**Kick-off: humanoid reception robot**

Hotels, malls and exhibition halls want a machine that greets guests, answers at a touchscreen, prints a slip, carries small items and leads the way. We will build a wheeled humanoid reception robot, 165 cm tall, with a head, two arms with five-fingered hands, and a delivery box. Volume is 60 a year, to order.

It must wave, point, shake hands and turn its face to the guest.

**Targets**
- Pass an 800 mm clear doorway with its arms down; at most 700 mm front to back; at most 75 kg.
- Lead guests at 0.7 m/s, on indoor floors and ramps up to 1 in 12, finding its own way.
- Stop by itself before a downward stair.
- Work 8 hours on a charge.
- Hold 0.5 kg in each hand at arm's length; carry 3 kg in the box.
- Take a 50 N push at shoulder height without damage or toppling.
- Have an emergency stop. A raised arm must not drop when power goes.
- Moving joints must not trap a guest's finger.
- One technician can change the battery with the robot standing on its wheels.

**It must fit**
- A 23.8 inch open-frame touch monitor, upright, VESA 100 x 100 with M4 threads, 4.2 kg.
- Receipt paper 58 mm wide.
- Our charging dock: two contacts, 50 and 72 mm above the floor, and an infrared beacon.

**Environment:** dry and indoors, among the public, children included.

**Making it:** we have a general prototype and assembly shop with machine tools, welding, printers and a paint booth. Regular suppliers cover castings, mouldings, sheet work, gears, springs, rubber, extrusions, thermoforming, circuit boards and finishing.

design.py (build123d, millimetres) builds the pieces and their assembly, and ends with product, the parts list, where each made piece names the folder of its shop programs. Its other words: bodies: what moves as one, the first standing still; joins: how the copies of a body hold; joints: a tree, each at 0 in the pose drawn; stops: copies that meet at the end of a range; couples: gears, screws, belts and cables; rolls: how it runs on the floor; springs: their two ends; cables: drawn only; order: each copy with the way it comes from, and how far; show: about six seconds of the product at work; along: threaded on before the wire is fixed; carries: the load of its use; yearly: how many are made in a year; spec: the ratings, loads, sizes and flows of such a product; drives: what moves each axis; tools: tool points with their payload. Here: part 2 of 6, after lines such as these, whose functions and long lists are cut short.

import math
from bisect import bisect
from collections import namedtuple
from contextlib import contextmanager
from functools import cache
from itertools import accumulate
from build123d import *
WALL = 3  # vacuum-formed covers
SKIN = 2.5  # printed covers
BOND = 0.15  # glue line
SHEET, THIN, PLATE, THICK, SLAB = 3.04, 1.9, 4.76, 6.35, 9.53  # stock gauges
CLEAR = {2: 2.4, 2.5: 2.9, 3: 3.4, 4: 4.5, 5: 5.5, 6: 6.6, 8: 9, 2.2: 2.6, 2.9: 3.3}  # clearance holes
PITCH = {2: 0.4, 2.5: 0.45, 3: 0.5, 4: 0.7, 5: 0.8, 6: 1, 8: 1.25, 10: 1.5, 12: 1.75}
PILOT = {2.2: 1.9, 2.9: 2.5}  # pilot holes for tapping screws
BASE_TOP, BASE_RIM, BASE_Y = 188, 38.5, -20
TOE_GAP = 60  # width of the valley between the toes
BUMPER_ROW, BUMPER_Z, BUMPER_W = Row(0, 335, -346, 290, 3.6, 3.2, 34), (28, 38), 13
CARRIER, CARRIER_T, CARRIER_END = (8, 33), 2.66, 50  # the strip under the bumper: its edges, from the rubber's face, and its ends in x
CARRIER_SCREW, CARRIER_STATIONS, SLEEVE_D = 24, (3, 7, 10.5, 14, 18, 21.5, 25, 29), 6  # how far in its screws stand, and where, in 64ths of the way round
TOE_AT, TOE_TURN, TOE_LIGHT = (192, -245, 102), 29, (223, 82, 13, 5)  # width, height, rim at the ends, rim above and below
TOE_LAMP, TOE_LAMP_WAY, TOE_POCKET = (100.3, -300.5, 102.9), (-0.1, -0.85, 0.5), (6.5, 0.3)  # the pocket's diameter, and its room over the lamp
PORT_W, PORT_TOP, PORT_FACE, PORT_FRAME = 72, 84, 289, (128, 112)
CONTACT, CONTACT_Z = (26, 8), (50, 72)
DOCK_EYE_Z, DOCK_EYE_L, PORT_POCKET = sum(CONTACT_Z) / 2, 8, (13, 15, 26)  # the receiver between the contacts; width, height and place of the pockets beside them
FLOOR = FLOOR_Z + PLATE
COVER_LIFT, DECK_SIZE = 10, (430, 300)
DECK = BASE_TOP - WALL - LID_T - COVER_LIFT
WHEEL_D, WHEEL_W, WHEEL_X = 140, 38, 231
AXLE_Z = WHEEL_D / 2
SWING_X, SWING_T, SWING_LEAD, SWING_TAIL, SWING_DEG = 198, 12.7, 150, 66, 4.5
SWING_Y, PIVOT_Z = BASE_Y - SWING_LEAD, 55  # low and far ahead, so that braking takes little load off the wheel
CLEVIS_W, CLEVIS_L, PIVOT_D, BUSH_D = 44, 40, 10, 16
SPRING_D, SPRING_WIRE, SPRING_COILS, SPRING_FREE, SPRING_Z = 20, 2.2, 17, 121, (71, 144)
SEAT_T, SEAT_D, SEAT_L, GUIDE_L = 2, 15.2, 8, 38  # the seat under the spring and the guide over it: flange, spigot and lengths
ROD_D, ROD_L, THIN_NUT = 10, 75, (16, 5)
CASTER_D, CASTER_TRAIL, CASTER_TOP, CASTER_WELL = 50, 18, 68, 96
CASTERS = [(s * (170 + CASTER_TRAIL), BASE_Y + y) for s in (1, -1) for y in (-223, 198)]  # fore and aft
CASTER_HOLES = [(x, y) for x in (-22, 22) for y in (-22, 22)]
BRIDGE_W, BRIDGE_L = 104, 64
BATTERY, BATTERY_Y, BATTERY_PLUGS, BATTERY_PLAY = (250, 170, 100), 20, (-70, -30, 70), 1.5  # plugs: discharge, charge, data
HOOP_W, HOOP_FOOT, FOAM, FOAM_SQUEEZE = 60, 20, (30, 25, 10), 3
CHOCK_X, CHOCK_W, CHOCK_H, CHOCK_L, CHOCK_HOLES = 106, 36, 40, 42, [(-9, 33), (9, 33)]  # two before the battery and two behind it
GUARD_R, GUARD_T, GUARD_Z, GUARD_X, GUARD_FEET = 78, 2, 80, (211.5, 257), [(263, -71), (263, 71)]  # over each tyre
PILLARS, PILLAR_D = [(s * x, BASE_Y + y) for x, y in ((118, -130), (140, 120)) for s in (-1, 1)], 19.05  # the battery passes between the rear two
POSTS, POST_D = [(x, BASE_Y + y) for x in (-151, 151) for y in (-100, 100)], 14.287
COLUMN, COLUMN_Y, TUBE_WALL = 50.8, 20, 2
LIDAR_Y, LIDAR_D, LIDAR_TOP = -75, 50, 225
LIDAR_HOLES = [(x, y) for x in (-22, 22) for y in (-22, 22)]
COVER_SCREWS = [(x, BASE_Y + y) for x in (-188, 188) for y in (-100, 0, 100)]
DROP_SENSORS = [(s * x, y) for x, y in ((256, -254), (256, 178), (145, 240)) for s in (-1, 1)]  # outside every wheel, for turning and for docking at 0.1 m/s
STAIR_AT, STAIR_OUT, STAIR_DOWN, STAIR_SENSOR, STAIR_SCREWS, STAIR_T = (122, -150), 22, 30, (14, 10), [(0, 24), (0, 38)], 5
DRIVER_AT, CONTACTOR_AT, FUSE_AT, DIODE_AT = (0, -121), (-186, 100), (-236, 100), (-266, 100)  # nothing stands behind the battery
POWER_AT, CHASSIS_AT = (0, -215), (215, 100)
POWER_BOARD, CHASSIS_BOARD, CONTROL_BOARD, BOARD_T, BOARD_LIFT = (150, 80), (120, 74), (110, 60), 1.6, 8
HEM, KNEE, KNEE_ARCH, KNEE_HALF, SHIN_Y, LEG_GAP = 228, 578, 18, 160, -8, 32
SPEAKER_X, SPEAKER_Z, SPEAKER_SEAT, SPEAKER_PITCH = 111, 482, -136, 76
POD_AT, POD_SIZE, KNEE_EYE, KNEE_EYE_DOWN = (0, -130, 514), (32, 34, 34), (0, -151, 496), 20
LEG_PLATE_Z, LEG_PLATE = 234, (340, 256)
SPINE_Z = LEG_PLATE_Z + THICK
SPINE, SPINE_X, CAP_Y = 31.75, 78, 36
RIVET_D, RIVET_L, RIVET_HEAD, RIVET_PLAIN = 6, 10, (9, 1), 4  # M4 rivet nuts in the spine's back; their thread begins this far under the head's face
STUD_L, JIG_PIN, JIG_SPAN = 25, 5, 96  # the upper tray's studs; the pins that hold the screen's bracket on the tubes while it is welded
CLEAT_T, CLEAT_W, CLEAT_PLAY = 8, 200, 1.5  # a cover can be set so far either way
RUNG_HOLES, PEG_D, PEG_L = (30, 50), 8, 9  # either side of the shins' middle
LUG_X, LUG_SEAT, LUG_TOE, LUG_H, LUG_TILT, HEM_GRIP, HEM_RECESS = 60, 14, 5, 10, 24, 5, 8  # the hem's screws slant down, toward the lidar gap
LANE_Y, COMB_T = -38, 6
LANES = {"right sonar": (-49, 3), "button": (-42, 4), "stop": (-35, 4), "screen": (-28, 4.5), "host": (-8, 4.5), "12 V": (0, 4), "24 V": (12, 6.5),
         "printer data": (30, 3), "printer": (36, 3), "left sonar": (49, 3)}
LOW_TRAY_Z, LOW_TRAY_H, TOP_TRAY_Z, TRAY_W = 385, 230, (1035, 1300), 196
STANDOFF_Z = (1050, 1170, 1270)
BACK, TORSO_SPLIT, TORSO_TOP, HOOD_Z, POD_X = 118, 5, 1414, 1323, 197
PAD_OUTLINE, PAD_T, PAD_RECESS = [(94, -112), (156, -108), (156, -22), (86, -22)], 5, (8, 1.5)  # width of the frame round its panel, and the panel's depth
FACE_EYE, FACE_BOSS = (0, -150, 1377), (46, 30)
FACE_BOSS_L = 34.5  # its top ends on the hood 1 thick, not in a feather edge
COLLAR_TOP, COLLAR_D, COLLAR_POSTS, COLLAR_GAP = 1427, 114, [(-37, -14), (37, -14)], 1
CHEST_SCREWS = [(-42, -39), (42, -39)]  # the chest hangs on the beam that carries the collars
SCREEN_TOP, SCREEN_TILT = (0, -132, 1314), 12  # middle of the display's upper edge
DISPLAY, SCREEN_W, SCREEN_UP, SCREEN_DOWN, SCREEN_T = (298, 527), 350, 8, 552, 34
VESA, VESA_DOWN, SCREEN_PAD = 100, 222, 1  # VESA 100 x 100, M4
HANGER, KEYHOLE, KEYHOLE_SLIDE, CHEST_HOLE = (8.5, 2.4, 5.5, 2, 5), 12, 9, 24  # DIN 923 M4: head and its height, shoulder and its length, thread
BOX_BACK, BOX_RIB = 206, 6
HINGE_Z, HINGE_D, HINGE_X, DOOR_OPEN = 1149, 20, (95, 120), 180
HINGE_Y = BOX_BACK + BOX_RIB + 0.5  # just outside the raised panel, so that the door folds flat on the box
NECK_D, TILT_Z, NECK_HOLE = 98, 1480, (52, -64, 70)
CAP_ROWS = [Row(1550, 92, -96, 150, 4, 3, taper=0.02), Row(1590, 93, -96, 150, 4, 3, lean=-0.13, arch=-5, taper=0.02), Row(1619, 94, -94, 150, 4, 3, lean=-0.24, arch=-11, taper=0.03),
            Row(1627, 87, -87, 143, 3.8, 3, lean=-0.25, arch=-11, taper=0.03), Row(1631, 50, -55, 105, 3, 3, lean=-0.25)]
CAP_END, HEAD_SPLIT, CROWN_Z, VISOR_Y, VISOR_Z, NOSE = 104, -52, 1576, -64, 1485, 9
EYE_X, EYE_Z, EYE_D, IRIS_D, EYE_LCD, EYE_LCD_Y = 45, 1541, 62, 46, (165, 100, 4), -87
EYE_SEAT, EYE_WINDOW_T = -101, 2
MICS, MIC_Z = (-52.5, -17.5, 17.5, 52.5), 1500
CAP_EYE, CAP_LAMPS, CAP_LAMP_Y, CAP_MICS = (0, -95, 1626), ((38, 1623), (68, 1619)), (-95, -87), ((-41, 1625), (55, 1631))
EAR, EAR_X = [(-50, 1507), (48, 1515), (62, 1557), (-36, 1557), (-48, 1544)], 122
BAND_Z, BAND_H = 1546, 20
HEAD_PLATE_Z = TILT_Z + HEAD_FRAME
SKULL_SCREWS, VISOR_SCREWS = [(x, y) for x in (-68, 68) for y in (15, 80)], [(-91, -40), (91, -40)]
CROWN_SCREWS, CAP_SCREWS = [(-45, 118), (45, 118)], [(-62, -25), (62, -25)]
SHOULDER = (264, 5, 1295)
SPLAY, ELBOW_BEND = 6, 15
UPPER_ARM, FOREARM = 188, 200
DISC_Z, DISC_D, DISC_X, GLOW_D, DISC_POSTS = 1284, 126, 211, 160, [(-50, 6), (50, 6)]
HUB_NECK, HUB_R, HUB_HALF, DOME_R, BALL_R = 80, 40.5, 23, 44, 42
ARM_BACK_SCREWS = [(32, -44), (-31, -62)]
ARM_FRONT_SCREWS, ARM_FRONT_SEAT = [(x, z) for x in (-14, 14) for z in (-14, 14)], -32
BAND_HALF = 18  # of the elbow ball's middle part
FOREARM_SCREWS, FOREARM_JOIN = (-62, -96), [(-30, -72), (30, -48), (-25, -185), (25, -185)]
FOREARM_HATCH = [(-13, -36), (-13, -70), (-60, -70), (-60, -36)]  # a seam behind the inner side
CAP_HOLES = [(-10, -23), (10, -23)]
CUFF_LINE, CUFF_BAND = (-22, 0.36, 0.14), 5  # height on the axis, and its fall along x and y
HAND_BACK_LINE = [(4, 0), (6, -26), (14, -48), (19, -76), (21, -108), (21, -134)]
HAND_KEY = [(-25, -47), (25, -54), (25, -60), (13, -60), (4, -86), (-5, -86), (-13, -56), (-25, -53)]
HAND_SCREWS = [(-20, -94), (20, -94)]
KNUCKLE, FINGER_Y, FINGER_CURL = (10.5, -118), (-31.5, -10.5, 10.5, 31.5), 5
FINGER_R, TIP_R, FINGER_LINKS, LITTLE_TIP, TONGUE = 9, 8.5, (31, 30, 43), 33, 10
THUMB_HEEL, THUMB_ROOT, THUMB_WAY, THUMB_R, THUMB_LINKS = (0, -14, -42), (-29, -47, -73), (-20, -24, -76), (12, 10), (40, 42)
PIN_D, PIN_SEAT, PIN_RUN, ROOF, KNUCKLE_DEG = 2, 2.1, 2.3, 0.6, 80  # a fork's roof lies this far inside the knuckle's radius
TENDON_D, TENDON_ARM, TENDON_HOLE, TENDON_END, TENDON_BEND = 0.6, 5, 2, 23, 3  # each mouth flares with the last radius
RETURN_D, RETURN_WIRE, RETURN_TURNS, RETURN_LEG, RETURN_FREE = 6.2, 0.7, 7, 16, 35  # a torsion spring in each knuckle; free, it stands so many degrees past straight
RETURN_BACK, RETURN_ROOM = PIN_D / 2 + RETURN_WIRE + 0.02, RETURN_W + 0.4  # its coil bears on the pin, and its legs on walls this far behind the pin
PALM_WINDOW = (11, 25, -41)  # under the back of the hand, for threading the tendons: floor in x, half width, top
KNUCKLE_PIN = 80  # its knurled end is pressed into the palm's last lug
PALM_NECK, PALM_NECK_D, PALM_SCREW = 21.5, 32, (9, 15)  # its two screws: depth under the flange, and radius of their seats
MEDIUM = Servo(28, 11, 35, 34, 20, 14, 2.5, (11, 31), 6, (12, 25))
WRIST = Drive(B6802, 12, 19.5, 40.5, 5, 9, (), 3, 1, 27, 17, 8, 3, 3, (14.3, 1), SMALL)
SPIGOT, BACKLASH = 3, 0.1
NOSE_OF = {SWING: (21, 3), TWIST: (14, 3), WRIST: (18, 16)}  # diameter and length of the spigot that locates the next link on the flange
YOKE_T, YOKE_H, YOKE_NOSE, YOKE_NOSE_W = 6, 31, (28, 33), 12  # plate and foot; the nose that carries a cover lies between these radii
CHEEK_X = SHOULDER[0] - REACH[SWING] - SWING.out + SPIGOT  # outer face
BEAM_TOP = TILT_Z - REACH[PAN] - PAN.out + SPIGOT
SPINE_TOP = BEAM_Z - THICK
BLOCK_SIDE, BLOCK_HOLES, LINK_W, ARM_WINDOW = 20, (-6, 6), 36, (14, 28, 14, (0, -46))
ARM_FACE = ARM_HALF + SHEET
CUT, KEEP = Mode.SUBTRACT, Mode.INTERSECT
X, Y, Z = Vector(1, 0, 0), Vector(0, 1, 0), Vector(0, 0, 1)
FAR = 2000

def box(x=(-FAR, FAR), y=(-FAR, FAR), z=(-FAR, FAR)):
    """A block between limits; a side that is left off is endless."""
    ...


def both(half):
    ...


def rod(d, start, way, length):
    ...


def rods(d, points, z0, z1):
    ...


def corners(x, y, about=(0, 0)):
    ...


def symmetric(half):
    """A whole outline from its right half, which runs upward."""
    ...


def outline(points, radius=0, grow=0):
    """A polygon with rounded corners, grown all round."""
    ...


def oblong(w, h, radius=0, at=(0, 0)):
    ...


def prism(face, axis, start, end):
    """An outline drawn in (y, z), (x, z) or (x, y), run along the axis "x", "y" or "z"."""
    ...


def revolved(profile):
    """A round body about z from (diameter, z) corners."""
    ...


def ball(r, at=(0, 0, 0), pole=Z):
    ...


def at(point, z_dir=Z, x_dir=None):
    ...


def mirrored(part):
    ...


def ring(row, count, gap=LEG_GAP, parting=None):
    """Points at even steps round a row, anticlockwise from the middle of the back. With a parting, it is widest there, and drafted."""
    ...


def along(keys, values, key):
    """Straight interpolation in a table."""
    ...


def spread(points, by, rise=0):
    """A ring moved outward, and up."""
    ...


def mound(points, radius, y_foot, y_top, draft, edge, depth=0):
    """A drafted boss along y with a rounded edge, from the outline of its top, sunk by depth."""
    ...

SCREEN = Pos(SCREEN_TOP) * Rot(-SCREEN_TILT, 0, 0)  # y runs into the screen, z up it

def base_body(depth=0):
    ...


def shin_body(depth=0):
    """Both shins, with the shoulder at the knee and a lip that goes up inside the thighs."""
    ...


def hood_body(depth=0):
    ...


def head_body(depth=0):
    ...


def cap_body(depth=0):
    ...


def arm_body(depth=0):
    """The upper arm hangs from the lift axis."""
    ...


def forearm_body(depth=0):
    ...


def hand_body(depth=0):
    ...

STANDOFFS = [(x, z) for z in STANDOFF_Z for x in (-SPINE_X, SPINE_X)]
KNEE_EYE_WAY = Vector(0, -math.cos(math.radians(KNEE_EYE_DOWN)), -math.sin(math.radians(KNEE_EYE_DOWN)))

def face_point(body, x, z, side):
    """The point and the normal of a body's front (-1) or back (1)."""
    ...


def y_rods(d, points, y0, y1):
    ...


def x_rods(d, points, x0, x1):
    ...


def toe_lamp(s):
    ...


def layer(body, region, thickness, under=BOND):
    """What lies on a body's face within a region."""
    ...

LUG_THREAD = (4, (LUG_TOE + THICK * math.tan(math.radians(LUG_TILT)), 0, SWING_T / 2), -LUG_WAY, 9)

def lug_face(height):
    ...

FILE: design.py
def make_chest_cleat():
    """Bonded in the hood, in a fixture that holds the cover by its neck and shoulder edges. It lies on the beam, and is screwed to it through slots."""
    (x, y), front = CHEST_SCREWS[1], face_point(hood_body(WALL + BOND), CLEAT_W / 2, BEAM_TOP + 1, -1)[0].Y
    shape = outline(symmetric([(CLEAT_W / 2, front), (CLEAT_W / 2, -95), (x + 10, y - 12), (x + 10, y + 10), (x - 9, y + 10), (x - 22, y - 14)]), 4)
    slots = [oblong(CLEAR[4] + 0.5, CLEAR[4] + 2 * CLEAT_PLAY, CLEAR[4], p) for p in CHEST_SCREWS]
    with BuildPart() as part:
        add(Pos(0, 0, BEAM_TOP) * plate(shape, CLEAT_T, windows=[*slots, oblong(96, 44, 14, (0, -96))]))
        add(hood_body(WALL + BOND), mode=KEEP)
    return part.part


@cache
def make_left_speaker_ring():
    ears = [(SPEAKER_X, SPEAKER_Z + s * SPEAKER_PITCH / 2) for s in (1, -1)]
    with BuildPart() as seat:
        add(y_rods(74, [(SPEAKER_X, SPEAKER_Z)], -200, SPEAKER_SEAT) + y_rods(9, ears, -200, SPEAKER_SEAT))
        add(shin_body(WALL + BOND), mode=KEEP)
        add(y_rods(68, [(SPEAKER_X, SPEAKER_Z)], -200, 0) + y_rods(PILOT[2.9], ears, SPEAKER_SEAT - 9, 0), mode=CUT)
    return seat.part


def make_right_speaker_ring():
    return mirrored(make_left_speaker_ring())


@cache
def make_left_toe_light():
    w, h, end, rim = TOE_LIGHT
    with BuildPart() as ring_:
        add(prism(oblong(w, h, h), "y", -120, 60))
        add(prism(oblong(w - 2 * end, h - 2 * rim, h), "y", -120, 60), mode=CUT)
    with BuildPart() as light:
        add(layer(base_body, Pos(TOE_AT) * Rot(0, 0, TOE_TURN) * ring_.part, 2.5, under=0.07))
        add(toe_lamp(1) * rod(TOE_POCKET[0], (0, 0, TOE_POCKET[1]), -Z, 6), mode=CUT)
    return light.part


def make_right_toe_light():
    return mirrored(make_left_toe_light())


def make_port_frame():
    (w, top), foot = PORT_FRAME, BASE_RIM - 20
    mouth = oblong(PORT_W + 0.6, PORT_TOP + 0.3 - foot, 2, (0, (PORT_TOP + 0.3 + foot) / 2))
    with BuildPart() as frame:
        for less, face in ((10, PORT_FACE - 11), (20, PORT_FACE - 5)):
            add(mound([(less - w / 2, foot), (w / 2 - less, foot), (w / 2 - less, top - less), (less - w / 2, top - less)], 6, 250, face, 22, 0))
        add(box(z=(BASE_RIM, FAR)), mode=KEEP)
        add([base_body(-BOND), prism(mouth, "y", 200, 400)], mode=CUT)
    return frame.part


def make_port_block():
    with BuildPart() as block:
        add(box(both(PORT_W / 2), (250, PORT_FACE), (BASE_RIM, PORT_TOP)))
        fillet(block.edges().filter_by(Axis.Y), 2.5)
        add(base_body(-BOND), mode=CUT)
        add([box(both(CONTACT[0] / 2 + 0.2), (PORT_FACE - 1, FAR), (z - CONTACT[1] / 2 - 0.2, z + CONTACT[1] / 2 + 0.2)) for z in CONTACT_Z], mode=CUT)
        add(y_rods(4, [(0, z) for z in (*CONTACT_Z, DOCK_EYE_Z)], 250, FAR) + [prism(oblong(*CONTACT, 2, (0, DOCK_EYE_Z)), "y", PORT_FACE - 1 - DOCK_EYE_L - BOND, FAR)], mode=CUT)
        add([prism(oblong(*PORT_POCKET[:2], 1.5, (x, z)), "y", PORT_FACE - 3, FAR) for x in both(PORT_POCKET[2]) for z in CONTACT_Z], mode=CUT)
    return block.part


def make_charge_contact():
    with BuildPart() as contact:
        with BuildSketch():
            RectangleRounded(*CONTACT, 1)
        extrude(amount=THIN)
    return contact.part


LENS_D, LENS_L = 14, 36  # M12 lens in its holder


def make_knee_pod():
    with BuildPart() as pod:
        add(Pos(POD_AT) * ball(1, pole=X).transform_geometry(Matrix([[POD_SIZE[0], 0, 0, 0], [0, POD_SIZE[1], 0, 0], [0, 0, POD_SIZE[2], 0], [0, 0, 0, 1]])))
        add(at(Vector(KNEE_EYE) - Z * 0.5, (0, -0.7, -0.7), X) * box(z=(0, 60)), mode=CUT)
        add(shin_body(-BOND), mode=CUT)
        add(rod(LENS_D + 2 * BOND, Vector(KNEE_EYE) + KNEE_EYE_WAY * 20, -KNEE_EYE_WAY, 70), mode=CUT)
    return pod.part


def make_face_boss():
    (w, h), (_, y, z) = FACE_BOSS, FACE_EYE
    with BuildPart() as boss:
        add(mound([(-w / 2 + 2, z - h / 2 + 3), (w / 2 - 2, z - h / 2 + 3), (w / 2 - 2, z + h / 2 - 2), (-w / 2 + 2, z + h / 2 - 2)], 4, y + 45, y, 5, 1.5))
        add([hood_body(-BOND), rod(LENS_D + 2 * BOND, (0, y - 1, z), Y, 60)], mode=CUT)
        add(prism(oblong(w + 1, 2 * FACE_BOSS_L, 8, (0, y)), "z", z - h, z + h), mode=KEEP)
    return boss.part


@cache
def make_left_shoulder_pad():
    frame, depth = PAD_RECESS
    with BuildPart() as panel:
        add(prism(outline(PAD_OUTLINE, 3, -frame), "z", 1370, 1440))
        add(hood_body(depth - BOND - PAD_T), mode=CUT)
    with BuildPart() as pad:
        add(layer(hood_body, prism(outline(PAD_OUTLINE, 6), "z", 1370, 1440), PAD_T))
        add(panel.part, mode=CUT)
    return pad.part


def make_right_shoulder_pad():
    return mirrored(make_left_shoulder_pad())


def make_neck_collar():
    low = TORSO_TOP + COLLAR_GAP
    with BuildPart() as collar:
        add(revolved([(50, low), (144, low), (142, low + 2), (120, low + 6), (COLLAR_D, low + 8), (COLLAR_D - 2, COLLAR_TOP), (92, COLLAR_TOP), (92, low + 3), (50, low + 3)]))
        add(rods(10, COLLAR_POSTS, BEAM_TOP, low + 1))
        add(rods(CLEAR[3], COLLAR_POSTS, BEAM_TOP, FAR) + rods(6.2, COLLAR_POSTS, BEAM_TOP + 4, FAR), mode=CUT)
    return collar.part


# The shoulder's collar and light are drawn in the frame of the swing drive: z outward, y downward.
DISC_DROP, DISC_0, DISC_1 = SHOULDER[2] - DISC_Z, POD_X + COLLAR_GAP - CHEEK_X + SPIGOT, DISC_X - CHEEK_X + SPIGOT
GLOW_LEAD = (0, DISC_DROP - 72)


def make_shoulder_collar():
    with BuildPart() as collar:
        add(Pos(0, DISC_DROP) * revolved([(DISC_D - 5, DISC_0), (168, DISC_0), (168, DISC_0 + 2), (DISC_D, DISC_0 + 2), (DISC_D, DISC_1 - 1), (DISC_D - 2, DISC_1), (0, DISC_1), (0, DISC_1 - SKIN), (DISC_D - 5, DISC_1 - SKIN)]))
        add(rods(10, DISC_POSTS, SPIGOT, DISC_1 - 1))
        add(rods(70, [(0, 0)], 0, FAR) + rods(CLEAR[3], DISC_POSTS, 0, FAR) + rods(6.2, DISC_POSTS, SPIGOT + 4, FAR) + rods(3.2, [GLOW_LEAD], 0, FAR), mode=CUT)
    return collar.part


def make_hinge_barrel():
    """About the hinge's axis, x; its leaf is bonded behind the door's raised panel."""
    face = BOX_BACK + BOX_RIB - WALL - BOND - HINGE_Y
    with BuildPart() as barrel:
        add(rod(HINGE_D - 2, (-HINGE_X[0] + 0.5, 0, 0), X, 2 * HINGE_X[0] - 1))
        add(box(both(76), (face - 5, face), (0, 36)))
        add([rod(4.4, (s * HINGE_X[0], 0, 0), X * -s, 17) for s in (1, -1)], mode=CUT)
    return barrel.part


def make_hinge_knuckle():
    half, face = (HINGE_X[1] - HINGE_X[0]) / 2, BOX_BACK - WALL - BOND - HINGE_Y
    with BuildPart() as knuckle:
        add(rod(HINGE_D, (-half, 0, 0), X, 2 * half))
        add([box(both(half), (face - 5, face), (-34, 0)), box(both(half), (face, 0), (1 - HINGE_D / 2, 0))])
        add(rod(4.2, (-half, 0, 0), X, 2 * half), mode=CUT)
    return knuckle.part


CATCH_FACE = BOX_BACK + BOX_RIB - WALL - 3  # between magnet and armature
CATCH_L = CATCH_FACE - 20 - BACK - WALL - BOND


def make_catch_post():
    with BuildPart() as post:
        add(revolved([(8, 0), (38, 0), (38, 3), (20, 10), (20, CATCH_L - 8), (30, CATCH_L - 2), (30, CATCH_L + 8), (25.3, CATCH_L + 8), (25.3, CATCH_L), (8, CATCH_L)]))
    return post.part


# ================================================================ head


@cache
def black_zone():
    """The room of the visor and the crown."""
    with BuildSketch() as front:
        with BuildLine():
            half = [(14, VISOR_Z + NOSE - 3), (32, VISOR_Z + 1), (55, VISOR_Z), (88, VISOR_Z + 3), (108, VISOR_Z + 13), (125, VISOR_Z + 50)]
            edge = Spline([(-x, z) for x, z in half[::-1]] + [(0, VISOR_Z + NOSE)] + half)
            Polyline(edge @ 0, ((edge @ 0).X, 1700), ((edge @ 1).X, 1700), edge @ 1)
        make_face()
    with BuildPart() as zone:
        add(prism(outline([(-200, 1400), (VISOR_Y - 10, 1400), (VISOR_Y, CROWN_Z - 3), (200, CROWN_Z + 2), (200, 1690), (-200, 1690)], 14), "x", -130, 130))
        add(prism(front.face(), "y", -210, 210), mode=KEEP)
    return zone.solid()


def head_piece(black, y):
    """A part of the head's wall: black or white, between two limits along y."""
    with BuildPart() as piece:
        add(head_body())
        add(box(y=y), mode=KEEP)
        add(black_zone() if black else Pos(0, BOND, -BOND) * black_zone(), mode=KEEP if black else CUT)
        add(head_body(SKIN), mode=CUT)
    return piece.part


def within(body, *shapes):
    """Bosses and ribs, ended inside a cover's wall."""
    return [solid for shape in shapes for solid in (shape & body).solids()]


def neck_hole():
    half, front, back = NECK_HOLE
    return prism(oblong(2 * half, back - front, half, (0, (back + front) / 2)), "z", 1400, 1510)


EYES, MIC_Y = [(-EYE_X, EYE_Z), (EYE_X, EYE_Z)], -103


def make_visor():
    lug = (HEAD_PLATE_Z - 10, HEAD_PLATE_Z)
    with BuildPart() as visor:
        add(head_piece(True, (-FAR, HEAD_SPLIT - 0.2)))
        add(within(head_body(1), *y_rods(EYE_D + 4, EYES, -130, EYE_LCD_Y - BOND), *(box((s * 84, s * 98), (-130, -33), lug) for s in (1, -1)),
                   *(box((s * 33, s * 37), (-130, MIC_Y - BOND), (MIC_Z - 4, MIC_Z + 4)) for s in (1, -1))))
        well = [(0, -30), (EYE_D, -30), (EYE_D, 0), (EYE_D - 5, 0), (IRIS_D, EYE_LCD_Y - EYE_SEAT), (0, EYE_LCD_Y - EYE_SEAT)]
        add([at((x, EYE_SEAT, z), Y) * revolved(well) for x, z in EYES] + y_rods(3, [(x, MIC_Z) for x in MICS], -130, -100) + rods(PILOT[2.9], VISOR_SCREWS, lug[0] - 1, lug[1]), mode=CUT)
    return visor.part


def make_chin():
    with BuildPart() as chin:
        add(head_piece(False, (-FAR, HEAD_SPLIT - 0.2)))
        add(neck_hole(), mode=CUT)
    return chin.part


BAND_LEAD = (0, BAND_Z)


def make_skull():
    with BuildPart() as skull:
        add(head_piece(False, (HEAD_SPLIT + 0.2, FAR)))
        add(within(head_body(1), *rods(9, SKULL_SCREWS, 1440, HEAD_PLATE_Z)))
        add([neck_hole(), box(both(NECK_HOLE[0] - 0.5), (-100, 0), (1400, 1510))], mode=CUT)
        add(rods(PILOT[2.9], SKULL_SCREWS, HEAD_PLATE_Z - 10, HEAD_PLATE_Z) + y_rods(4, [BAND_LEAD], 120, FAR), mode=CUT)
    return skull.part


CAP_SEAT = 1590  # underside of the pads for the cap's screws


def make_crown():
    top = HEAD_PLATE_Z + SHEET
    with BuildPart() as crown:
        add(head_piece(True, (HEAD_SPLIT + 0.2, FAR)))
        add(within(head_body(1), *rods(10, CROWN_SCREWS, top, 1620), *rods(10, CAP_SCREWS, CAP_SEAT, 1620)))
        add(rods(CLEAR[3], CROWN_SCREWS, top, FAR) + rods(6.2, CROWN_SCREWS, top + 3, FAR) + rods(CLEAR[2.9], CAP_SCREWS, 1580, FAR) + rods(44, [(0, -15)], 1580, FAR), mode=CUT)
    return crown.part


TOUCH_Y = -15
TOUCH = at((0, TOUCH_Y, CAP_ROWS[-1].z + CAP_ROWS[-1].lean * TOUCH_Y), (0, CAP_ROWS[-1].lean, -1), X) * Pos(0, 0, SKIN + BOND)  # the pad lies right under the cap's skin


def make_cap():
    with BuildPart() as cap:
        add(cap_body())
        add(cap_body(SKIN), mode=CUT)
        add(within(cap_body(1), *rods(9, CAP_SCREWS, 1590, 1660), box(both(100), (CAP_END - 25, 160), (1570, 1660)),
                   *y_rods(LENS_D + 5, [CAP_EYE[::2]], -110, -82), *y_rods(20, CAP_LAMPS, -110, -76), *y_rods(10, CAP_MICS[:1], -110, -82)))
        add([head_body(-BOND), box(y=(CAP_END, FAR)), box(z=(0, 1584))], mode=CUT)
        add(y_rods(LENS_D + 2 * BOND, [CAP_EYE[::2]], -110, -70) + y_rods(15 + 2 * BOND, CAP_LAMPS, -110, -70) + y_rods(3, CAP_MICS, -110, -80), mode=CUT)
        add(rods(PILOT[2.9], CAP_SCREWS, 1580, 1612) + y_rods(6 + 2 * BOND, CAP_MICS[:1], -88, -80), mode=CUT)
    return cap.part


@cache
def make_left_ear():
    with BuildPart() as ear:
        loft([Plane.YZ.offset(x) * outline(EAR, 4 + grow, grow) for x, grow in ((100, 3), (EAR_X, 0))], ruled=True)
        add(head_body(-BOND), mode=CUT)
    return ear.part


def make_right_ear():
    return mirrored(make_left_ear())


def make_ear_light():
    with BuildPart() as light:
        extrude(outline([(-49, 1509), (-39, 1509), (-38, 1540), (-31, 1549), (58, 1551), (59, 1556), (-36, 1556), (-47, 1544)], 1.5), 2)
    return light.part


def make_head_band():
    with BuildPart() as band:
        add(layer(head_body, box(y=(68, FAR), z=(BAND_Z - BAND_H / 2, BAND_Z + BAND_H / 2)), 2))
        add(y_rods(4, [BAND_LEAD], 120, FAR), mode=CUT)
    return band.part


def make_eye_window():
    """The display draws the eyes behind these."""
    return plate(Face(Wire.make_circle(EYE_D / 2 - BOND)), EYE_WINDOW_T)


NOSE_HOLES = [(-10, 0), (10, 0)]  # in the tilt servo's nose and each yoke's, along the joint's axis


def make_neck_sleeve():
    """About the tilt axis; it turns with the neck and hangs on the tilt servo's nose."""
    r, low, nose = NECK_D / 2, COLLAR_TOP + 1 - TILT_Z, MEDIUM.nose
    with BuildPart() as sleeve:
        for radius, mode in ((r, Mode.ADD), (r - SKIN, CUT)):
            with BuildSketch(Plane.XZ):
                with BuildLine():
                    CenterArc((0, 0), radius, 0, 90)
                    Polyline((0, radius), (0, low), (radius, low), (radius, 0))
                make_face()
            revolve(axis=Axis.Z, mode=mode)
        add(within(ball(r - 1), box(both(16), both(6), (nose, r))))
        add([box((s * 19, s * 24.2), (-36, 46), (6, r)) for s in (1, -1)] + x_rods(22, [(0, 0)], -r, r) + [prism(oblong(20, 14, 14, (0, -22)), "z", 20, r)], mode=CUT)
        add(rods(CLEAR[3], NOSE_HOLES, nose, r) + rods(6.2, NOSE_HOLES, nose + 3, r), mode=CUT)
    return sleeve.part


# ================================================================ arm covers; those of the left arm (x > 0) are drawn


def make_shoulder_hub():
    """About the lift axis: the neck, which closes round the arm's dome, and the grey band over the lift servo."""
    x0, r, nose = DISC_X + 1 - SHOULDER[0], math.sqrt(DOME_R**2 - (HUB_HALF + 1) ** 2) + 1.5, YOKE_NOSE[1]
    with BuildPart() as hub:
        for less, mode in ((0, Mode.ADD), (SKIN, CUT)):
            add([ball(HUB_R - less, pole=Y), rod(HUB_NECK - 2 * less, (x0, 0, 0), X, -x0)], mode=mode)
        add([Rot(0, -SPLAY, 0) * prism(oblong(2 * r, 4 * r, r, (0, -r)), "y", s * HUB_HALF, s * HUB_NECK) for s in (1, -1)], mode=CUT)
        add(within(ball(HUB_R - 1, pole=Y), box((nose, HUB_R), both(16), both(6))))
        add(x_rods(CLEAR[3], NOSE_HOLES, nose, HUB_R) + x_rods(6.2, NOSE_HOLES, nose + 3, HUB_R), mode=CUT)
    return hub.part


def arm_half(side):
    mouth = [(-60, 51 - UPPER_ARM), (34, 15 - UPPER_ARM), (60, 15 - UPPER_ARM), (60, -250), (-60, -250)]
    with BuildPart() as half:
        add(arm_body())
        add(arm_body(SKIN), mode=CUT)
        add(within(arm_body(1), *y_rods(9, ARM_BACK_SCREWS, -50, 50)))
        add(box(y=(side * 0.2, side * 60)), mode=KEEP)
        add([box((-60, 0), both(HUB_HALF + 1), (-42, 60)), box(y=both(HUB_HALF + 1), z=(6, 60)), prism(outline(mouth), "x", -60, 60)], mode=CUT)
    return half.part


@cache
def make_left_arm_front():
    with BuildPart() as cover:
        add(arm_half(-1))
        add(within(arm_body(1), *y_rods(9, ARM_FRONT_SCREWS, -50, -ARM_FACE)))
        add(y_rods(CLEAR[3], ARM_FRONT_SCREWS, -50, 0) + y_rods(5.9, ARM_FRONT_SCREWS, -50, ARM_FRONT_SEAT) + y_rods(PILOT[2.9], ARM_BACK_SCREWS, -12, 0), mode=CUT)
    return cover.part


def make_right_arm_front():
    return mirrored(make_left_arm_front())


@cache
def make_left_arm_back():
    with BuildPart() as seam:
        add(Pos(0, 0, -62) * Rot(-14, -14, 0) * box(z=both(0.6)))
        add(arm_body(0.7), mode=CUT)
    with BuildPart() as cover:
        add(arm_half(1))
        add(y_rods(7, ARM_BACK_SCREWS, -0.2, 0.3))
        add(y_rods(CLEAR[2.9], ARM_BACK_SCREWS, -1, 50) + y_rods(6, ARM_BACK_SCREWS, 3.5, 50) + [seam.part], mode=CUT)
    return cover.part


def make_right_arm_back():
    return mirrored(make_left_arm_back())


def make_elbow_band():
    """The middle of the ball, on the yoke's nose."""
    nose = YOKE_NOSE[1]
    with BuildPart() as band:
        add(ball(BALL_R, pole=X))
        add(ball(BALL_R - SKIN, pole=X), mode=CUT)
        add(within(ball(BALL_R - 1, pole=X), box(both(16), both(6), (-BALL_R, -nose))))
        add(box(x=both(BAND_HALF)), mode=KEEP)
        add([box(y=both(23), z=(0, FAR))] + rods(CLEAR[3], NOSE_HOLES, -BALL_R, -nose) + rods(6.2, NOSE_HOLES, -BALL_R, -nose - 3), mode=CUT)
    return band.part


def make_elbow_cap():
    with BuildPart() as cap:
        add(ball(BALL_R, pole=X))
        add(ball(BALL_R - SKIN, pole=X), mode=CUT)
        add(within(ball(BALL_R - 1, pole=X), *x_rods(9, CAP_HOLES, ARM_FACE, BALL_R)))
        add([box(x=(-FAR, BAND_HALF + 0.7)), box((0, ARM_FACE), both(LINK_W / 2 + 0.4), (-FAR, 0)), box((0, ARM_FACE + 5.2), both(3), (-FAR, -18))], mode=CUT)
        add(x_rods(CLEAR[3], CAP_HOLES, 0, BALL_R) + x_rods(6.2, CAP_HOLES, ARM_FACE + 3, BALL_R), mode=CUT)
    return cap.part

def forearm_half(side):
    mouth = [(-60, -69), (15, -24), (60, -24), (60, 20), (-60, 20)]
    with BuildPart() as half:
        add(forearm_body())
        add(box((side * 0.2, side * 60), z=(0.6 - FOREARM, 0)), mode=KEEP)
        add([forearm_body(SKIN), prism(outline(mouth), "x", -60, 60)], mode=CUT)
        add(within(forearm_body(1), *x_rods(7.5, FOREARM_JOIN, *((0.2, 50) if side > 0 else (-50, 0.2)))))
    return half.part


@cache
def make_left_forearm_outer():
    with BuildPart() as cover:
        add(forearm_half(1))
        add(x_rods(PILOT[2.2], FOREARM_JOIN, 0, 8), mode=CUT)
    return cover.part


def make_right_forearm_outer():
    return mirrored(make_left_forearm_outer())


@cache
def make_left_forearm_inner():
    seats = [(0, z) for z in FOREARM_SCREWS]
    with BuildPart() as seam:
        add(prism(outline(FOREARM_HATCH, 5.5, 0.5), "y", 14, 60))
        add([prism(outline(FOREARM_HATCH, 4.5, -0.5), "y", 15, 60), forearm_body(0.7)], mode=CUT)
    with BuildPart() as cover:
        add(forearm_half(-1))
        add(seam.part, mode=CUT)
        add(within(forearm_body(1), *x_rods(10, seats, -50, -ARM_FACE)))
        add(x_rods(CLEAR[3], seats, -50, 0) + x_rods(6.2, seats, -50, -ARM_FACE - 5), mode=CUT)
        add(x_rods(CLEAR[2.2], FOREARM_JOIN, -50, 1) + x_rods(4.6, FOREARM_JOIN, -50, -3), mode=CUT)
    return cover.part


def make_right_forearm_inner():
    return mirrored(make_left_forearm_inner())


# ---- the hand hangs from the wrist's flange; its back is toward +x and its thumb toward -y

THUMB = at(THUMB_ROOT, -Vector(THUMB_WAY), Vector(THUMB_WAY).cross(Vector(THUMB_WAY).cross(Y)))
HAND_JOIN = 8  # where the bosses of palm and back meet


def cuff_zone(top, bottom):
    """Between two slants round the wrist, measured down from the cuff's edge."""
    z, fall_x, fall_y = CUFF_LINE
    return at((0, 0, z), (fall_x, fall_y, 1), (1, 0, -fall_x)) * box(both(90), both(90), (-top, -bottom))


def back_zone(gap=0):
    return prism(outline([(x + gap, z) for x, z in HAND_BACK_LINE] + [(60, HAND_BACK_LINE[-1][1]), (60, 0)]), "y", -60, 60)


def hand_skin(*zones):
    with BuildPart() as skin:
        add(hand_body())
        for zone in zones:
            add(zone, mode=KEEP)
        add(hand_body(SKIN), mode=CUT)
    return skin.part


@cache
def make_left_cuff():
    return hand_skin(cuff_zone(-60, 0), box(z=(-FAR, -0.6)))


def make_right_cuff():
    return mirrored(make_left_cuff())


@cache
def make_left_wrist_band():
    return hand_skin(cuff_zone(BOND, CUFF_BAND - BOND))


def make_right_wrist_band():
    return mirrored(make_left_wrist_band())


@cache
def make_left_hand_back():
    with BuildPart() as back:
        add(hand_skin(cuff_zone(CUFF_BAND + BOND, 150), back_zone(0.2)))
        add(within(hand_body(1), *x_rods(7, HAND_SCREWS, HAND_JOIN, 50)))
        add([prism(outline(HAND_KEY, 1.5, BOND), "x", 20, 50)] + x_rods(PILOT[2.2], HAND_SCREWS, 0, HAND_JOIN + 9), mode=CUT)
    return back.part


def make_right_hand_back():
    return mirrored(make_left_hand_back())


@cache
def make_left_hand_key():
    """The dark window in the back of the hand."""
    return hand_skin(prism(outline(HAND_KEY, 1.5), "x", 20, 50))


def make_right_hand_key():
    return mirrored(make_left_hand_key())


def fork_slot(r):
    return box(both(2 * r), both(TONGUE / 2 + 0.3), (-2 * r, r - ROOF))


def cheek_edges(r):
    """What comes off the knife edges that a fork's slot leaves on a ball."""
    land = TONGUE / 2 + 1.2
    width = 2 * math.sqrt(r**2 - land**2)
    with BuildPart() as edges_:
        add(box(both(r + 1), both(land + 0.5), (-r - 1, r - ROOF)))
        add(prism(oblong(width, width + 2 * r, width, (0, r)), "y", -r, r), mode=CUT)
    return edges_.solid()


def bevel(z, way):
    """The room on the inside of a knuckle, above (1) or below (-1) its pin."""
    return prism(outline([(0, z), (-20, z), (-20, z + way * 19)]), "y", -20, 20)


def leg_pocket(way):
    """For a leg of the knuckle's spring, up (1) or down (-1) from the pin."""
    return box((RETURN_BACK - 2, RETURN_BACK), both(RETURN_ROOM / 2), (0, way * (RETURN_LEG + 1)))


def bell_mouth():
    """The flare of a tendon's hole that runs along +z from the origin; the tendon turns over it by up to 45 degrees."""
    r, arc = TENDON_HOLE / 2 - 0.02, lambda a: (TENDON_BEND * (1 - math.cos(a)), TENDON_BEND * (math.sqrt(0.5) - math.sin(a)))
    points = [(r + out, z) for out, z in (arc(math.radians(a)) for a in (45, 22, 0))]
    with BuildPart() as mouth:
        with BuildSketch(Plane.XZ):
            with BuildLine():
                ThreePointArc(*points)
                Polyline(points[-1], (0, points[-1][1]), (0, -points[0][0]), points[0])
            make_face()
        revolve(axis=Axis.Z)
    return mouth.solid()


@cache
def make_left_palm():
    (x, z), reach, r = KNUCKLE, FINGER_Y[-1] + FINGER_R, THUMB_R[0]
    heel, root = Vector(THUMB_HEEL), Vector(THUMB_ROOT)
    mouth = (THUMB * Pos(-TENDON_ARM, 0, r - ROOF)).position
    to_heel, (floor, half, top), (socket_d, socket_l), screw_z = (heel - root).normalized(), PALM_WINDOW, NOSE_OF[WRIST], PALM_NECK - PALM_SCREW[0]
    socket = [(0, PALM_NECK - socket_l - 0.5), (socket_d + 0.1, PALM_NECK - socket_l - 0.5), (socket_d + 0.1, PALM_NECK - 0.5), (socket_d + 1.1, PALM_NECK), (0, PALM_NECK)]
    with BuildPart() as skin_room:
        add([cuff_zone(-60, CUFF_BAND), back_zone()])
        add(hand_body(SKIN + BOND), mode=CUT)
    with BuildPart() as room:
        add(hand_body(2 * SKIN + 0.5))
        add(box((floor, 60), both(half), (-100, top)))
        add(box(z=(-100, -14)), mode=KEEP)
        add(x_rods(8, HAND_SCREWS, -40, HAND_JOIN), mode=CUT)
    with BuildPart() as fork:
        add(Solid.make_cone(r - 0.2, r - 2.5, r + 4))
        add(bevel(0, 1), mode=CUT)
        add(ball(r, pole=Y))
        add(cheek_edges(r), mode=CUT)
    with BuildPart() as mound_:
        add(Solid.make_cone(16, r - 0.5, (root - heel).length, Plane(heel, z_dir=root - heel)))
        add(THUMB * box(z=(-45, r - 2.5)), mode=CUT)
        add(THUMB * fork.part)
    with BuildPart() as palm:
        add(hand_body())
        add(box(z=(z + 10, 0)), mode=KEEP)
        add(skin_room.part, mode=CUT)
        add([mound_.part, rod(2 * FINGER_R - 1, (x, -reach, z), Y, 2 * reach), box((x - 5, x + 7), both(reach), (z, z + 11)), rod(PALM_NECK_D, (0, 0, 0), Z, PALM_NECK)])
        add(room.part, mode=CUT)
        add([Pos(x, y, z) * fork_slot(FINGER_R) for y in FINGER_Y] + [THUMB * fork_slot(r), THUMB * rod(PIN_D, (0, -20, 0), Y, 40)], mode=CUT)
        add([Pos(x, y, z) * leg_pocket(1) for y in FINGER_Y] + [THUMB * leg_pocket(1)], mode=CUT)
        add(rods(TENDON_HOLE, [(x - TENDON_ARM, y) for y in FINGER_Y], z, z + 20) + [rod(TENDON_HOLE, mouth - to_heel, to_heel, 45)], mode=CUT)
        add([Pos(x - TENDON_ARM, y, z + FINGER_R - ROOF) * bell_mouth() for y in FINGER_Y] + [at(mouth, to_heel) * bell_mouth()], mode=CUT)
        add(rods(10, [(0, 0)], -16, PALM_NECK) + [revolved(socket)] + y_rods(CLEAR[3], [(0, screw_z)], -20, 20) + [rod(7, (0, s * PALM_SCREW[1], screw_z), Y * s, 5) for s in (1, -1)], mode=CUT)
        add([rod(PIN_D, (x, 0, z), Y, KNUCKLE_PIN), rod(PIN_SEAT, (x, FINGER_Y[-1], z), -Y, KNUCKLE_PIN)], mode=CUT)
        add(x_rods(CLEAR[2.2], HAND_SCREWS, -40, HAND_JOIN) + x_rods(4.6, HAND_SCREWS, -40, HAND_JOIN - 3), mode=CUT)
    return palm.part


def make_right_palm():
    return mirrored(make_left_palm())


def phalanx(r0, r1, length, tip=False):
    """Hangs from its own pin, along y, and curls toward -x; it has a tongue at the root, and a fork or a tip at the end.
    The tongue is a channel, open to the inside of the knuckle, where the spring lies and the tendon passes. Its heel stops it straight."""
    end, mouth = length - r1 * tip, r0 - ROOF
    channel_ = box((-20, RETURN_BACK + 0.5), both(RETURN_ROOM / 2), (-mouth, 20))
    with BuildPart() as link:
        add(Solid.make_cone(r1 - 0.2 * (not tip), r0, end, Plane((0, 0, -end))))
        add([rod(2 * r0 + 1, (0, -20, 0), Y, 40), box(z=(-r0 / 2, 1)), bevel(0, -1)] + [bevel(-end, 1)] * (not tip), mode=CUT)
        add([ball(r1, (0, 0, -end), Z if tip else Y), rod(2 * r0 - 3, (0, -TONGUE / 2, 0), Y, TONGUE), box(both(r0 * 0.62), both(TONGUE / 2), (-r0 - 2, 0)),
             box((0, r0 * 0.62), both(TONGUE / 2), (0, mouth - 0.25))])
        add([channel_, leg_pocket(-1), rod(PIN_RUN, (0, -20, 0), Y, 40)] + rods(TENDON_HOLE, [(-TENDON_ARM, 0)], -TENDON_END if tip else -length, -mouth), mode=CUT)
        add(at((-TENDON_ARM, 0, -mouth), -Z) * bell_mouth(), mode=CUT)
        if tip:
            add(rod(3.5, (-20, 0, -TENDON_END), X, 40), mode=CUT)  # the tendon's knot sits here
        else:
            add([Pos(0, 0, -end) * tool for tool in (fork_slot(r1), cheek_edges(r1), leg_pocket(1), rod(PIN_D, (0, -20, 0), Y, 40), Pos(-TENDON_ARM, 0, r1 - ROOF) * bell_mouth())], mode=CUT)
    return link.part


def make_finger_root():
    return phalanx(FINGER_R, FINGER_R, FINGER_LINKS[0])


def make_finger_middle():
    return phalanx(FINGER_R, TIP_R, FINGER_LINKS[1])


def make_fingertip():
    return phalanx(TIP_R, 6.5, FINGER_LINKS[2], True)


def make_little_fingertip():
    return phalanx(TIP_R, 6.5, LITTLE_TIP, True)


def make_thumb_root():
    return phalanx(*THUMB_R, THUMB_LINKS[0])


def make_thumb_tip():
    return phalanx(THUMB_R[1], 7.5, THUMB_LINKS[1], True)


# ================================================================ plates, sheet and tube: the chassis and the spine


def tapped(m, start, way, depth):
    """A blind tapped hole, with the drill's run-out."""
    core, end = m - PITCH[m], depth + 2.5 * PITCH[m]
    return at(start, way) * revolved([(0, 0), (m, 0), (m, depth), (core, depth), (core, end), (0, end + 0.3 * core)])


def plate(shape, thickness, holes=(), windows=()):
    """A flat piece on z = 0; holes are (diameter, points). A hole at a thread's size is tapped."""
    with BuildPart() as part:
        with BuildSketch():
            add(shape)
            for window in windows:
                add(window, mode=CUT)
            for d, points in holes:
                with Locations(points):
                    Circle(d / 2, mode=CUT)
        extrude(amount=thickness)
    return part.part


def folded(line, t):
    """The section of a bent sheet from its middle line; inside radius one thickness."""
    spots = [Vector(*p) for p in line]
    ways = [(b - a).normalized().cross(Z) for a, b in zip(spots, spots[1:])]
    out = [(m + n) * (t / 2 / (1 + m.dot(n))) for m, n in zip(ways[:1] + ways, ways + ways[-1:])]
    with BuildSketch() as section:
        with BuildLine():
            for side in (1, -1):
                FilletPolyline([p + o * side for p, o in zip(spots, out)], radius=[t * (1.5 + math.copysign(0.5, side * m.cross(n).Z)) for m, n in zip(ways, ways[1:])])
            for end in (0, -1):
                Line(spots[end] + out[end], spots[end] - out[end])
        make_face()
    return section.face()


def channel(inside, height, t):
    """The middle line of a U that stands on its back."""
    x = (inside + t) / 2
    return [(-x, height), (-x, t / 2), (x, t / 2), (x, height)]


def board_holes(size, about=(0, 0)):
    return corners(size[0] / 2 - 5, size[1] / 2 - 5, about)


# Bought boxes: width, length, height, and whether their two ears lie along x or y.
UNITS = {"Wheel driver": (150, 97, 31, "x"), "Contactor": (40, 40, 52, "x"), "Main fuse": (22, 40, 24, "y"), "Charge diode": (24, 40, 18, "y"), "Converter": (74, 60, 26, "x"),
         "Fuse block": (86, 50, 30, "x"), "Navigation computer": (118, 110, 36, "x"), "Router": (62, 58, 22, "y"), "Amplifier": (52, 58, 20, "y"), "Android host": (112, 100, 22, "x")}
EAR_T = 3
BASE_UNITS = {"Wheel driver": DRIVER_AT, "Contactor": CONTACTOR_AT, "Main fuse": FUSE_AT, "Charge diode": DIODE_AT}
LOW_FRONT = [("Converter", (0, -72)), ("Converter", (0, 0)), ("Fuse block", (0, 70))]  # 12 V, 5 V, and the fuses of the 12 V branches
LOW_BACK = {"Navigation computer": (0, 38), "Router": (-36, -66), "Amplifier": (36, -66)}
HOST_Z, TOP_BOARD_Z, TRAY_WINDOW_Z, FAN_Z = 1120, 1262, 1200, 1120
LOW_TRAY_SCREWS = corners(SPINE_X, 100)
FAN_HOLES, FAN_SEAT = [(-25, -25), (25, 25)], 13


def ears(unit, about=(0, 0)):
    w, length, _, way = UNITS[unit]
    return [(about[0] + s * (w / 2 + 6) * (way == "x"), about[1] + s * (length / 2 + 6) * (way == "y")) for s in (-1, 1)]


SPRING_Y = SWING_Y + SWING_LEAD + SWING_TAIL
DROP_EAR = 14
DROP_FRAMES = [Pos(x, y) * Rot(0, 0, math.copysign(90, -y)) for x, y in DROP_SENSORS]
STAIR_FRAMES = [Pos(s * STAIR_AT[0], STAIR_AT[1], SPINE_Z) * Rot(0, 0, s * STAIR_OUT) for s in (1, -1)]
STAIR_FACE = Pos(0, 0, -1) * Rot(90 + STAIR_DOWN, 0, 0)


def in_frames(frames, points):
    return [tuple((frame * Pos(p)).position)[:2] for frame in frames for p in points]


def bumper_points(inset):
    return spread(ring(BUMPER_ROW, 64, TOE_GAP), -inset)


@cache
def bumper_line(inset):
    return Face(Wire([Edge.make_spline(bumper_points(inset), periodic=True, parameters=list(range(65)))]))


CARRIER_HOLES = [(-x, y) for k in CARRIER_STATIONS for x, y, _ in [along(range(64), [tuple(p) for p in bumper_points(CARRIER_SCREW)], k)]]
CARRIER_SCREWS = [(s * x, y) for s in (1, -1) for x, y in CARRIER_HOLES]
CHOCKS = [Pos(x, BATTERY_Y + y) * Rot(0, 0, turn) for y, turn in ((FOAM_SQUEEZE - FOAM[2] - BATTERY[1] / 2, 180), (BATTERY[1] / 2, 0)) for x in both(CHOCK_X)]


def make_chassis_plate():
    """The cases of the battery and the wheel driver close its windows; the battery slides on the bars between them."""
    wells = [oblong(WHEEL_W + 8, 138, 8, (s * WHEEL_X, BASE_Y)) for s in (1, -1)]
    windows = [oblong(66, BATTERY[1] - 20, 10, (x, BATTERY_Y)) for x in (-79, 0, 79)] + [oblong(134, 81, 10, DRIVER_AT)]
    holes = [(CASTER_WELL, CASTERS), (CLEAR[6], PILLARS), (9, DROP_SENSORS), (4, in_frames(CHOCKS, CHOCK_HOLES)),
             (3, corners(*GUARD_FEET[1], (0, BASE_Y)) + in_frames(DROP_FRAMES, [(DROP_EAR, 0)]) + board_holes(POWER_BOARD, POWER_AT) + board_holes(CHASSIS_BOARD, CHASSIS_AT)),
             (3, CARRIER_SCREWS + [p for unit, about in BASE_UNITS.items() for p in ears(unit, about)])]
    return plate(bumper_line(BUMPER_W), PLATE, holes, wells + windows)


COUNTERSINK = 6.9  # for ISO 10642 M3


def bumper_carrier(s):
    """It clamps the foot of one safety edge under the chassis plate, and bears the rubber from below. Drawn with its underside on z = 0."""
    holes = [(s * x, y) for x, y in CARRIER_HOLES]
    with BuildSketch() as strip:
        add(bumper_line(CARRIER[0]))
        add([bumper_line(CARRIER[1]), oblong(FAR, FAR, 0, (s * (CARRIER_END - FAR / 2), 0))], mode=CUT)
    with BuildPart() as carrier:
        add(plate(strip.face(), CARRIER_T, [(CLEAR[3], holes)]))
        add([Solid.make_cone(COUNTERSINK / 2, 1, COUNTERSINK / 2 - 1, Plane((x, y, 0))) for x, y in holes], mode=CUT)
    return carrier.part


def make_left_bumper_carrier():
    return bumper_carrier(1)


def make_right_bumper_carrier():
    return bumper_carrier(-1)


def make_wheel_guard():
    """It catches what the tyre throws. Drawn about the wheels' middle."""
    arch = lambda r: oblong(2 * r, 2 * (r + GUARD_Z), 2 * r)
    inner, outer = GUARD_X
    with BuildPart() as guard:
        add([prism(arch(GUARD_R), "x", inner, outer)] + [box((outer - GUARD_T, x + 5), (y - 5, y + 5), (0, FLOOR + EAR_T)) for x, y in GUARD_FEET])
        add([prism(arch(GUARD_R - GUARD_T), "x", inner, outer - GUARD_T), prism(arch(GUARD_R - 14), "x", inner, outer), box(z=(-FAR, FLOOR))] + rods(CLEAR[3], GUARD_FEET, 0, FAR), mode=CUT)
    return guard.part


def make_stair_seat():
    """On the leg plate's front edge; it looks toward -y."""
    half, end = STAIR_SENSOR[0] / 2, STAIR_SCREWS[-1][1] + 6
    with BuildPart() as seat:
        add(prism(outline([(-10, -7), (4, -7), (10, 0), (end, 0), (end, STAIR_T), (-10, STAIR_T)]), "x", -half, half))
        add([STAIR_FACE * box(z=(0, 30))] + rods(CLEAR[3], STAIR_SCREWS, 0, STAIR_T), mode=CUT)
    return seat.part


def make_deck():
    windows = [oblong(42, 42, 5, (0, COLUMN_Y)), *(oblong(66, 130, 24, (s * 80, BASE_Y)) for s in (1, -1))]
    holes = [(CLEAR[6], PILLARS), (ROD_D, [(s * SWING_X, SPRING_Y) for s in (1, -1)]), (CLEAR[8], POSTS), (4, COVER_SCREWS), (CLEAR[3], [(x, LIDAR_Y + y) for x, y in LIDAR_HOLES]), (14, [(0, LIDAR_Y)])]
    return plate(oblong(*DECK_SIZE, 45, (0, BASE_Y)), THICK, holes, windows)


def make_leg_plate():
    """It is left whole between each tube and its two posts."""
    windows = [oblong(42, 42, 5, (0, COLUMN_Y)), oblong(170, 86, 40, (0, -77)), oblong(150, 48, 22, (0, 80))]
    half, front, back = LEG_PLATE[0] / 2, *(SHIN_Y + y for y in both(LEG_PLATE[1] / 2))
    shape = outline(symmetric([(half, front), (half, -100), (140, -20), (half, 60), (half, 96), (LUG_X + 20, back)]), 14)
    return plate(shape, THICK, [(CLEAR[8], POSTS), (3, in_frames(STAIR_FRAMES, STAIR_SCREWS))], windows)


def make_hem_lug():
    with BuildPart() as lug:
        add(plate(outline([(-LUG_SEAT, 0), (0, 0), (0, -THICK), lug_face(-THICK), lug_face(LUG_H), (-LUG_SEAT, LUG_H)]), SWING_T))
        add(tapped(*LUG_THREAD), mode=CUT)
    return lug.part


def rung(thickness, hole):
    windows = [oblong(108, 76, 14, (0, SHIN_Y)), *(oblong(SPINE + 0.4, SPINE + 0.4, 3, (s * SPINE_X, 0)) for s in (1, -1))]
    shape = outline(symmetric([(42, -66), (104, -28), (104, 28), (42, 50)]), 6)
    return plate(shape, thickness, [(hole, corners(*RUNG_HOLES, (0, SHIN_Y)))], windows)


def make_rung():
    return rung(PLATE, 4)


def make_knee_rung():
    """Its holes take the shins' pegs, and pass the driver for the thighs' screws."""
    return rung(SHEET, PEG_D + 0.6)


def make_cable_comb():
    """Each cable is pushed in through a slit, and hangs in its own hole."""
    shape = oblong(110, 21, 3, (0, LANE_Y - 4))
    return plate(shape, COMB_T, [(d, [(x, LANE_Y)]) for x, d in LANES.values()], [oblong(d / 2, 8, 0, (x, LANE_Y + 4)) for x, d in LANES.values()])


def make_spine_cap():
    return plate(oblong(42, 2 * CAP_Y + 18, 6), THICK, [(6, [(0, -CAP_Y), (0, CAP_Y)]), (10, [(0, 0)])])


def tube(side, length, holes=(), pins=()):
    with BuildPart() as part:
        with BuildSketch():
            RectangleRounded(side, side, 3)
            RectangleRounded(side - 2 * TUBE_WALL, side - 2 * TUBE_WALL, 3 - TUBE_WALL, mode=CUT)
        extrude(amount=length)
        for z in holes:
            add(rod(RIVET_D, (0, 0, z), Y, side), mode=CUT)
        for z in pins:
            add(rod(JIG_PIN, (-side, 0, z), X, 2 * side), mode=CUT)
    return part.part


SPINE_L, COLUMN_L = SPINE_TOP - SPINE_Z, LEG_PLATE_Z - DECK - 0.5
RIVETS_Z = (*(LOW_TRAY_Z + y for _, y in LOW_TRAY_SCREWS[:2]), *STANDOFF_Z)


def make_spine_tube():
    return tube(SPINE, SPINE_L, [z - SPINE_Z for z in RIVETS_Z], [z - SPINE_Z for z in JIG_Z])


def make_column():
    return tube(COLUMN, COLUMN_L)


BRIDGE_LINE, CLEVIS_LINE = channel(BRIDGE_W, CASTER_TOP + SHEET - FLOOR, SHEET), channel(CLEVIS_W, PIVOT_Z - FLOOR + 13, SHEET)
BRACKET_LINE = channel(2 * SPINE_X + SPINE + 0.2, 200, THIN)
HOOP_X, HOOP_H = (BATTERY[0] + THIN) / 2 + BATTERY_PLAY, BATTERY[2] + BATTERY_PLAY
HOOP_LINE = symmetric([(HOOP_X + HOOP_FOOT, THIN / 2), (HOOP_X, THIN / 2), (HOOP_X, HOOP_H + THIN / 2)])
CHOCK_LINE = [(SHEET / 2, CHOCK_H), (SHEET / 2, SHEET / 2), (CHOCK_L, SHEET / 2)]


def make_caster_bridge():
    """Drawn on its back."""
    with BuildPart() as bridge:
        add(prism(folded(BRIDGE_LINE, SHEET), "y", *both(BRIDGE_L / 2)))
        add(rods(CLEAR[6], CASTER_HOLES, 0, SHEET), mode=CUT)
    return bridge.part


def make_clevis():
    rise = PIVOT_Z - FLOOR
    with BuildPart() as clevis:
        add(prism(folded(CLEVIS_LINE, SHEET), "y", *both(CLEVIS_L / 2)))
        add(x_rods(PIVOT_D, [(0, rise)], -40, 40), mode=CUT)
    return clevis.part


def make_battery_hoop():
    """The battery slides through it."""
    with BuildPart() as hoop:
        add(prism(folded(HOOP_LINE, THIN), "y", *both(HOOP_W / 2)))
    return hoop.part


def make_battery_chock():
    """Its face is y = 0, and its foot points away from the battery."""
    with BuildPart() as chock:
        add(prism(folded(CHOCK_LINE, SHEET), "x", *both(CHOCK_W / 2)))
        add(rods(CLEAR[4], CHOCK_HOLES, 0, SHEET), mode=CUT)
    return chock.part


BRACKET = SCREEN * Pos(0, SCREEN_T + SCREEN_PAD + WALL, -VESA_DOWN)
JIG_Z = [round(BRACKET.position.Z + BRACKET.position.Y * math.tan(math.radians(SCREEN_TILT))) + z for z in both(JIG_SPAN / 2)]


def make_screen_bracket():
    """Its back lies behind the chest. Its legs are pinned to the spine by two holes each, and welded. The screen hangs in the keyholes, and is screwed below."""
    top = [(x, VESA / 2) for x in both(VESA / 2)]
    with BuildPart() as bracket:
        add(prism(folded(BRACKET_LINE, THIN), "z", *both(62)))
        add([BRACKET.inverse() * tool for tool in (box(y=(8, FAR)), *x_rods(JIG_PIN, [(0, z) for z in JIG_Z], -200, 200))], mode=CUT)
        add(y_rods(CLEAR[4], [(x, -z) for x, z in top], 0, THIN) + y_rods(44, [(0, 0)], 0, THIN) + [prism(oblong(76, 76, 20, (66, 0)), "x", -200, 200)], mode=CUT)
        add(y_rods(KEYHOLE, [(x + KEYHOLE_SLIDE, z) for x, z in top], 0, THIN), mode=CUT)
        add([prism(oblong(HANGER[2] + KEYHOLE_SLIDE + 1, HANGER[2] + 0.3, HANGER[2], (x + KEYHOLE_SLIDE / 2, z)), "y", 0, THIN) for x, z in top], mode=CUT)
    return bracket.part


def make_screen_pad():
    """Between the screen's back and the chest."""
    return plate(oblong(VESA + 24, VESA + 24, 10), SCREEN_PAD, [(10, corners(VESA / 2, VESA / 2)), (20, [(0, 0)])])


def make_lower_tray():
    """It has units on both faces, and is thick enough that their screws end inside it."""
    taps = [p for unit, about in (*LOW_FRONT, *LOW_BACK.items()) for p in ears(unit, about)]
    return plate(oblong(TRAY_W, LOW_TRAY_H, 8), PLATE, [(CLEAR[4], LOW_TRAY_SCREWS), (3, taps)], [oblong(72, 40, 10, LOW_FRONT[-1][1])])


def make_upper_tray():
    low, high = TOP_TRAY_Z
    holes = [(CLEAR[4], STANDOFFS), (3, ears("Android host", (0, HOST_Z)) + board_holes(CONTROL_BOARD, (0, TOP_BOARD_Z)) + [(x, FAN_Z + y) for x, y in FAN_HOLES]), (56, [(0, FAN_Z)])]
    return plate(oblong(TRAY_W, high - low, 8, (0, (low + high) / 2)), SHEET, holes, [oblong(110, 32, 14, (0, TRAY_WINDOW_Z))])


SWING_SIN, SWING_COS = math.sin(math.radians(SWING_DEG)), math.cos(math.radians(SWING_DEG))
TAIL, TAIL_TOP = SWING_LEAD + SWING_TAIL, SPRING_Z[0] - SEAT_T - PIVOT_Z
SEAT_THREAD = (5, (TAIL, TAIL_TOP, SWING_T / 2), -Y, 10)
ROD_END = PIVOT_Z + (TAIL_TOP + SEAT_L + 5) * SWING_COS + (TAIL + 3.8) * SWING_SIN + 0.1  # the head of the seat's screw meets it: the bump stop


def make_swing_arm():
    """The pivot is the origin and x runs back. The end of the tail meets the chassis plate as the droop stop."""
    end, axle = TAIL + SPRING_D / 2, AXLE_Z - PIVOT_Z
    foot = (FLOOR - PIVOT_Z + end * SWING_SIN) / SWING_COS
    with BuildSketch() as shape:
        add(outline([(0, -13), (SWING_LEAD, foot + 1), (end, foot), (end, TAIL_TOP), (TAIL - 18, TAIL_TOP), (SWING_LEAD + 18, axle + 15), (SWING_LEAD - 18, axle + 15), (0, 13)]))
        Circle(15)
    with BuildSketch() as flats:  # the motor's axle, M12 with 10 across the flats
        with Locations((SWING_LEAD, axle)):
            Circle(6.15)
            Rectangle(14, 10.2, mode=KEEP)
    with BuildPart() as lever:
        add(plate(shape.face(), SWING_T, [(BUSH_D, [(0, 0)])], [flats.face()]))
        add(tapped(*SEAT_THREAD), mode=CUT)
    return lever.part
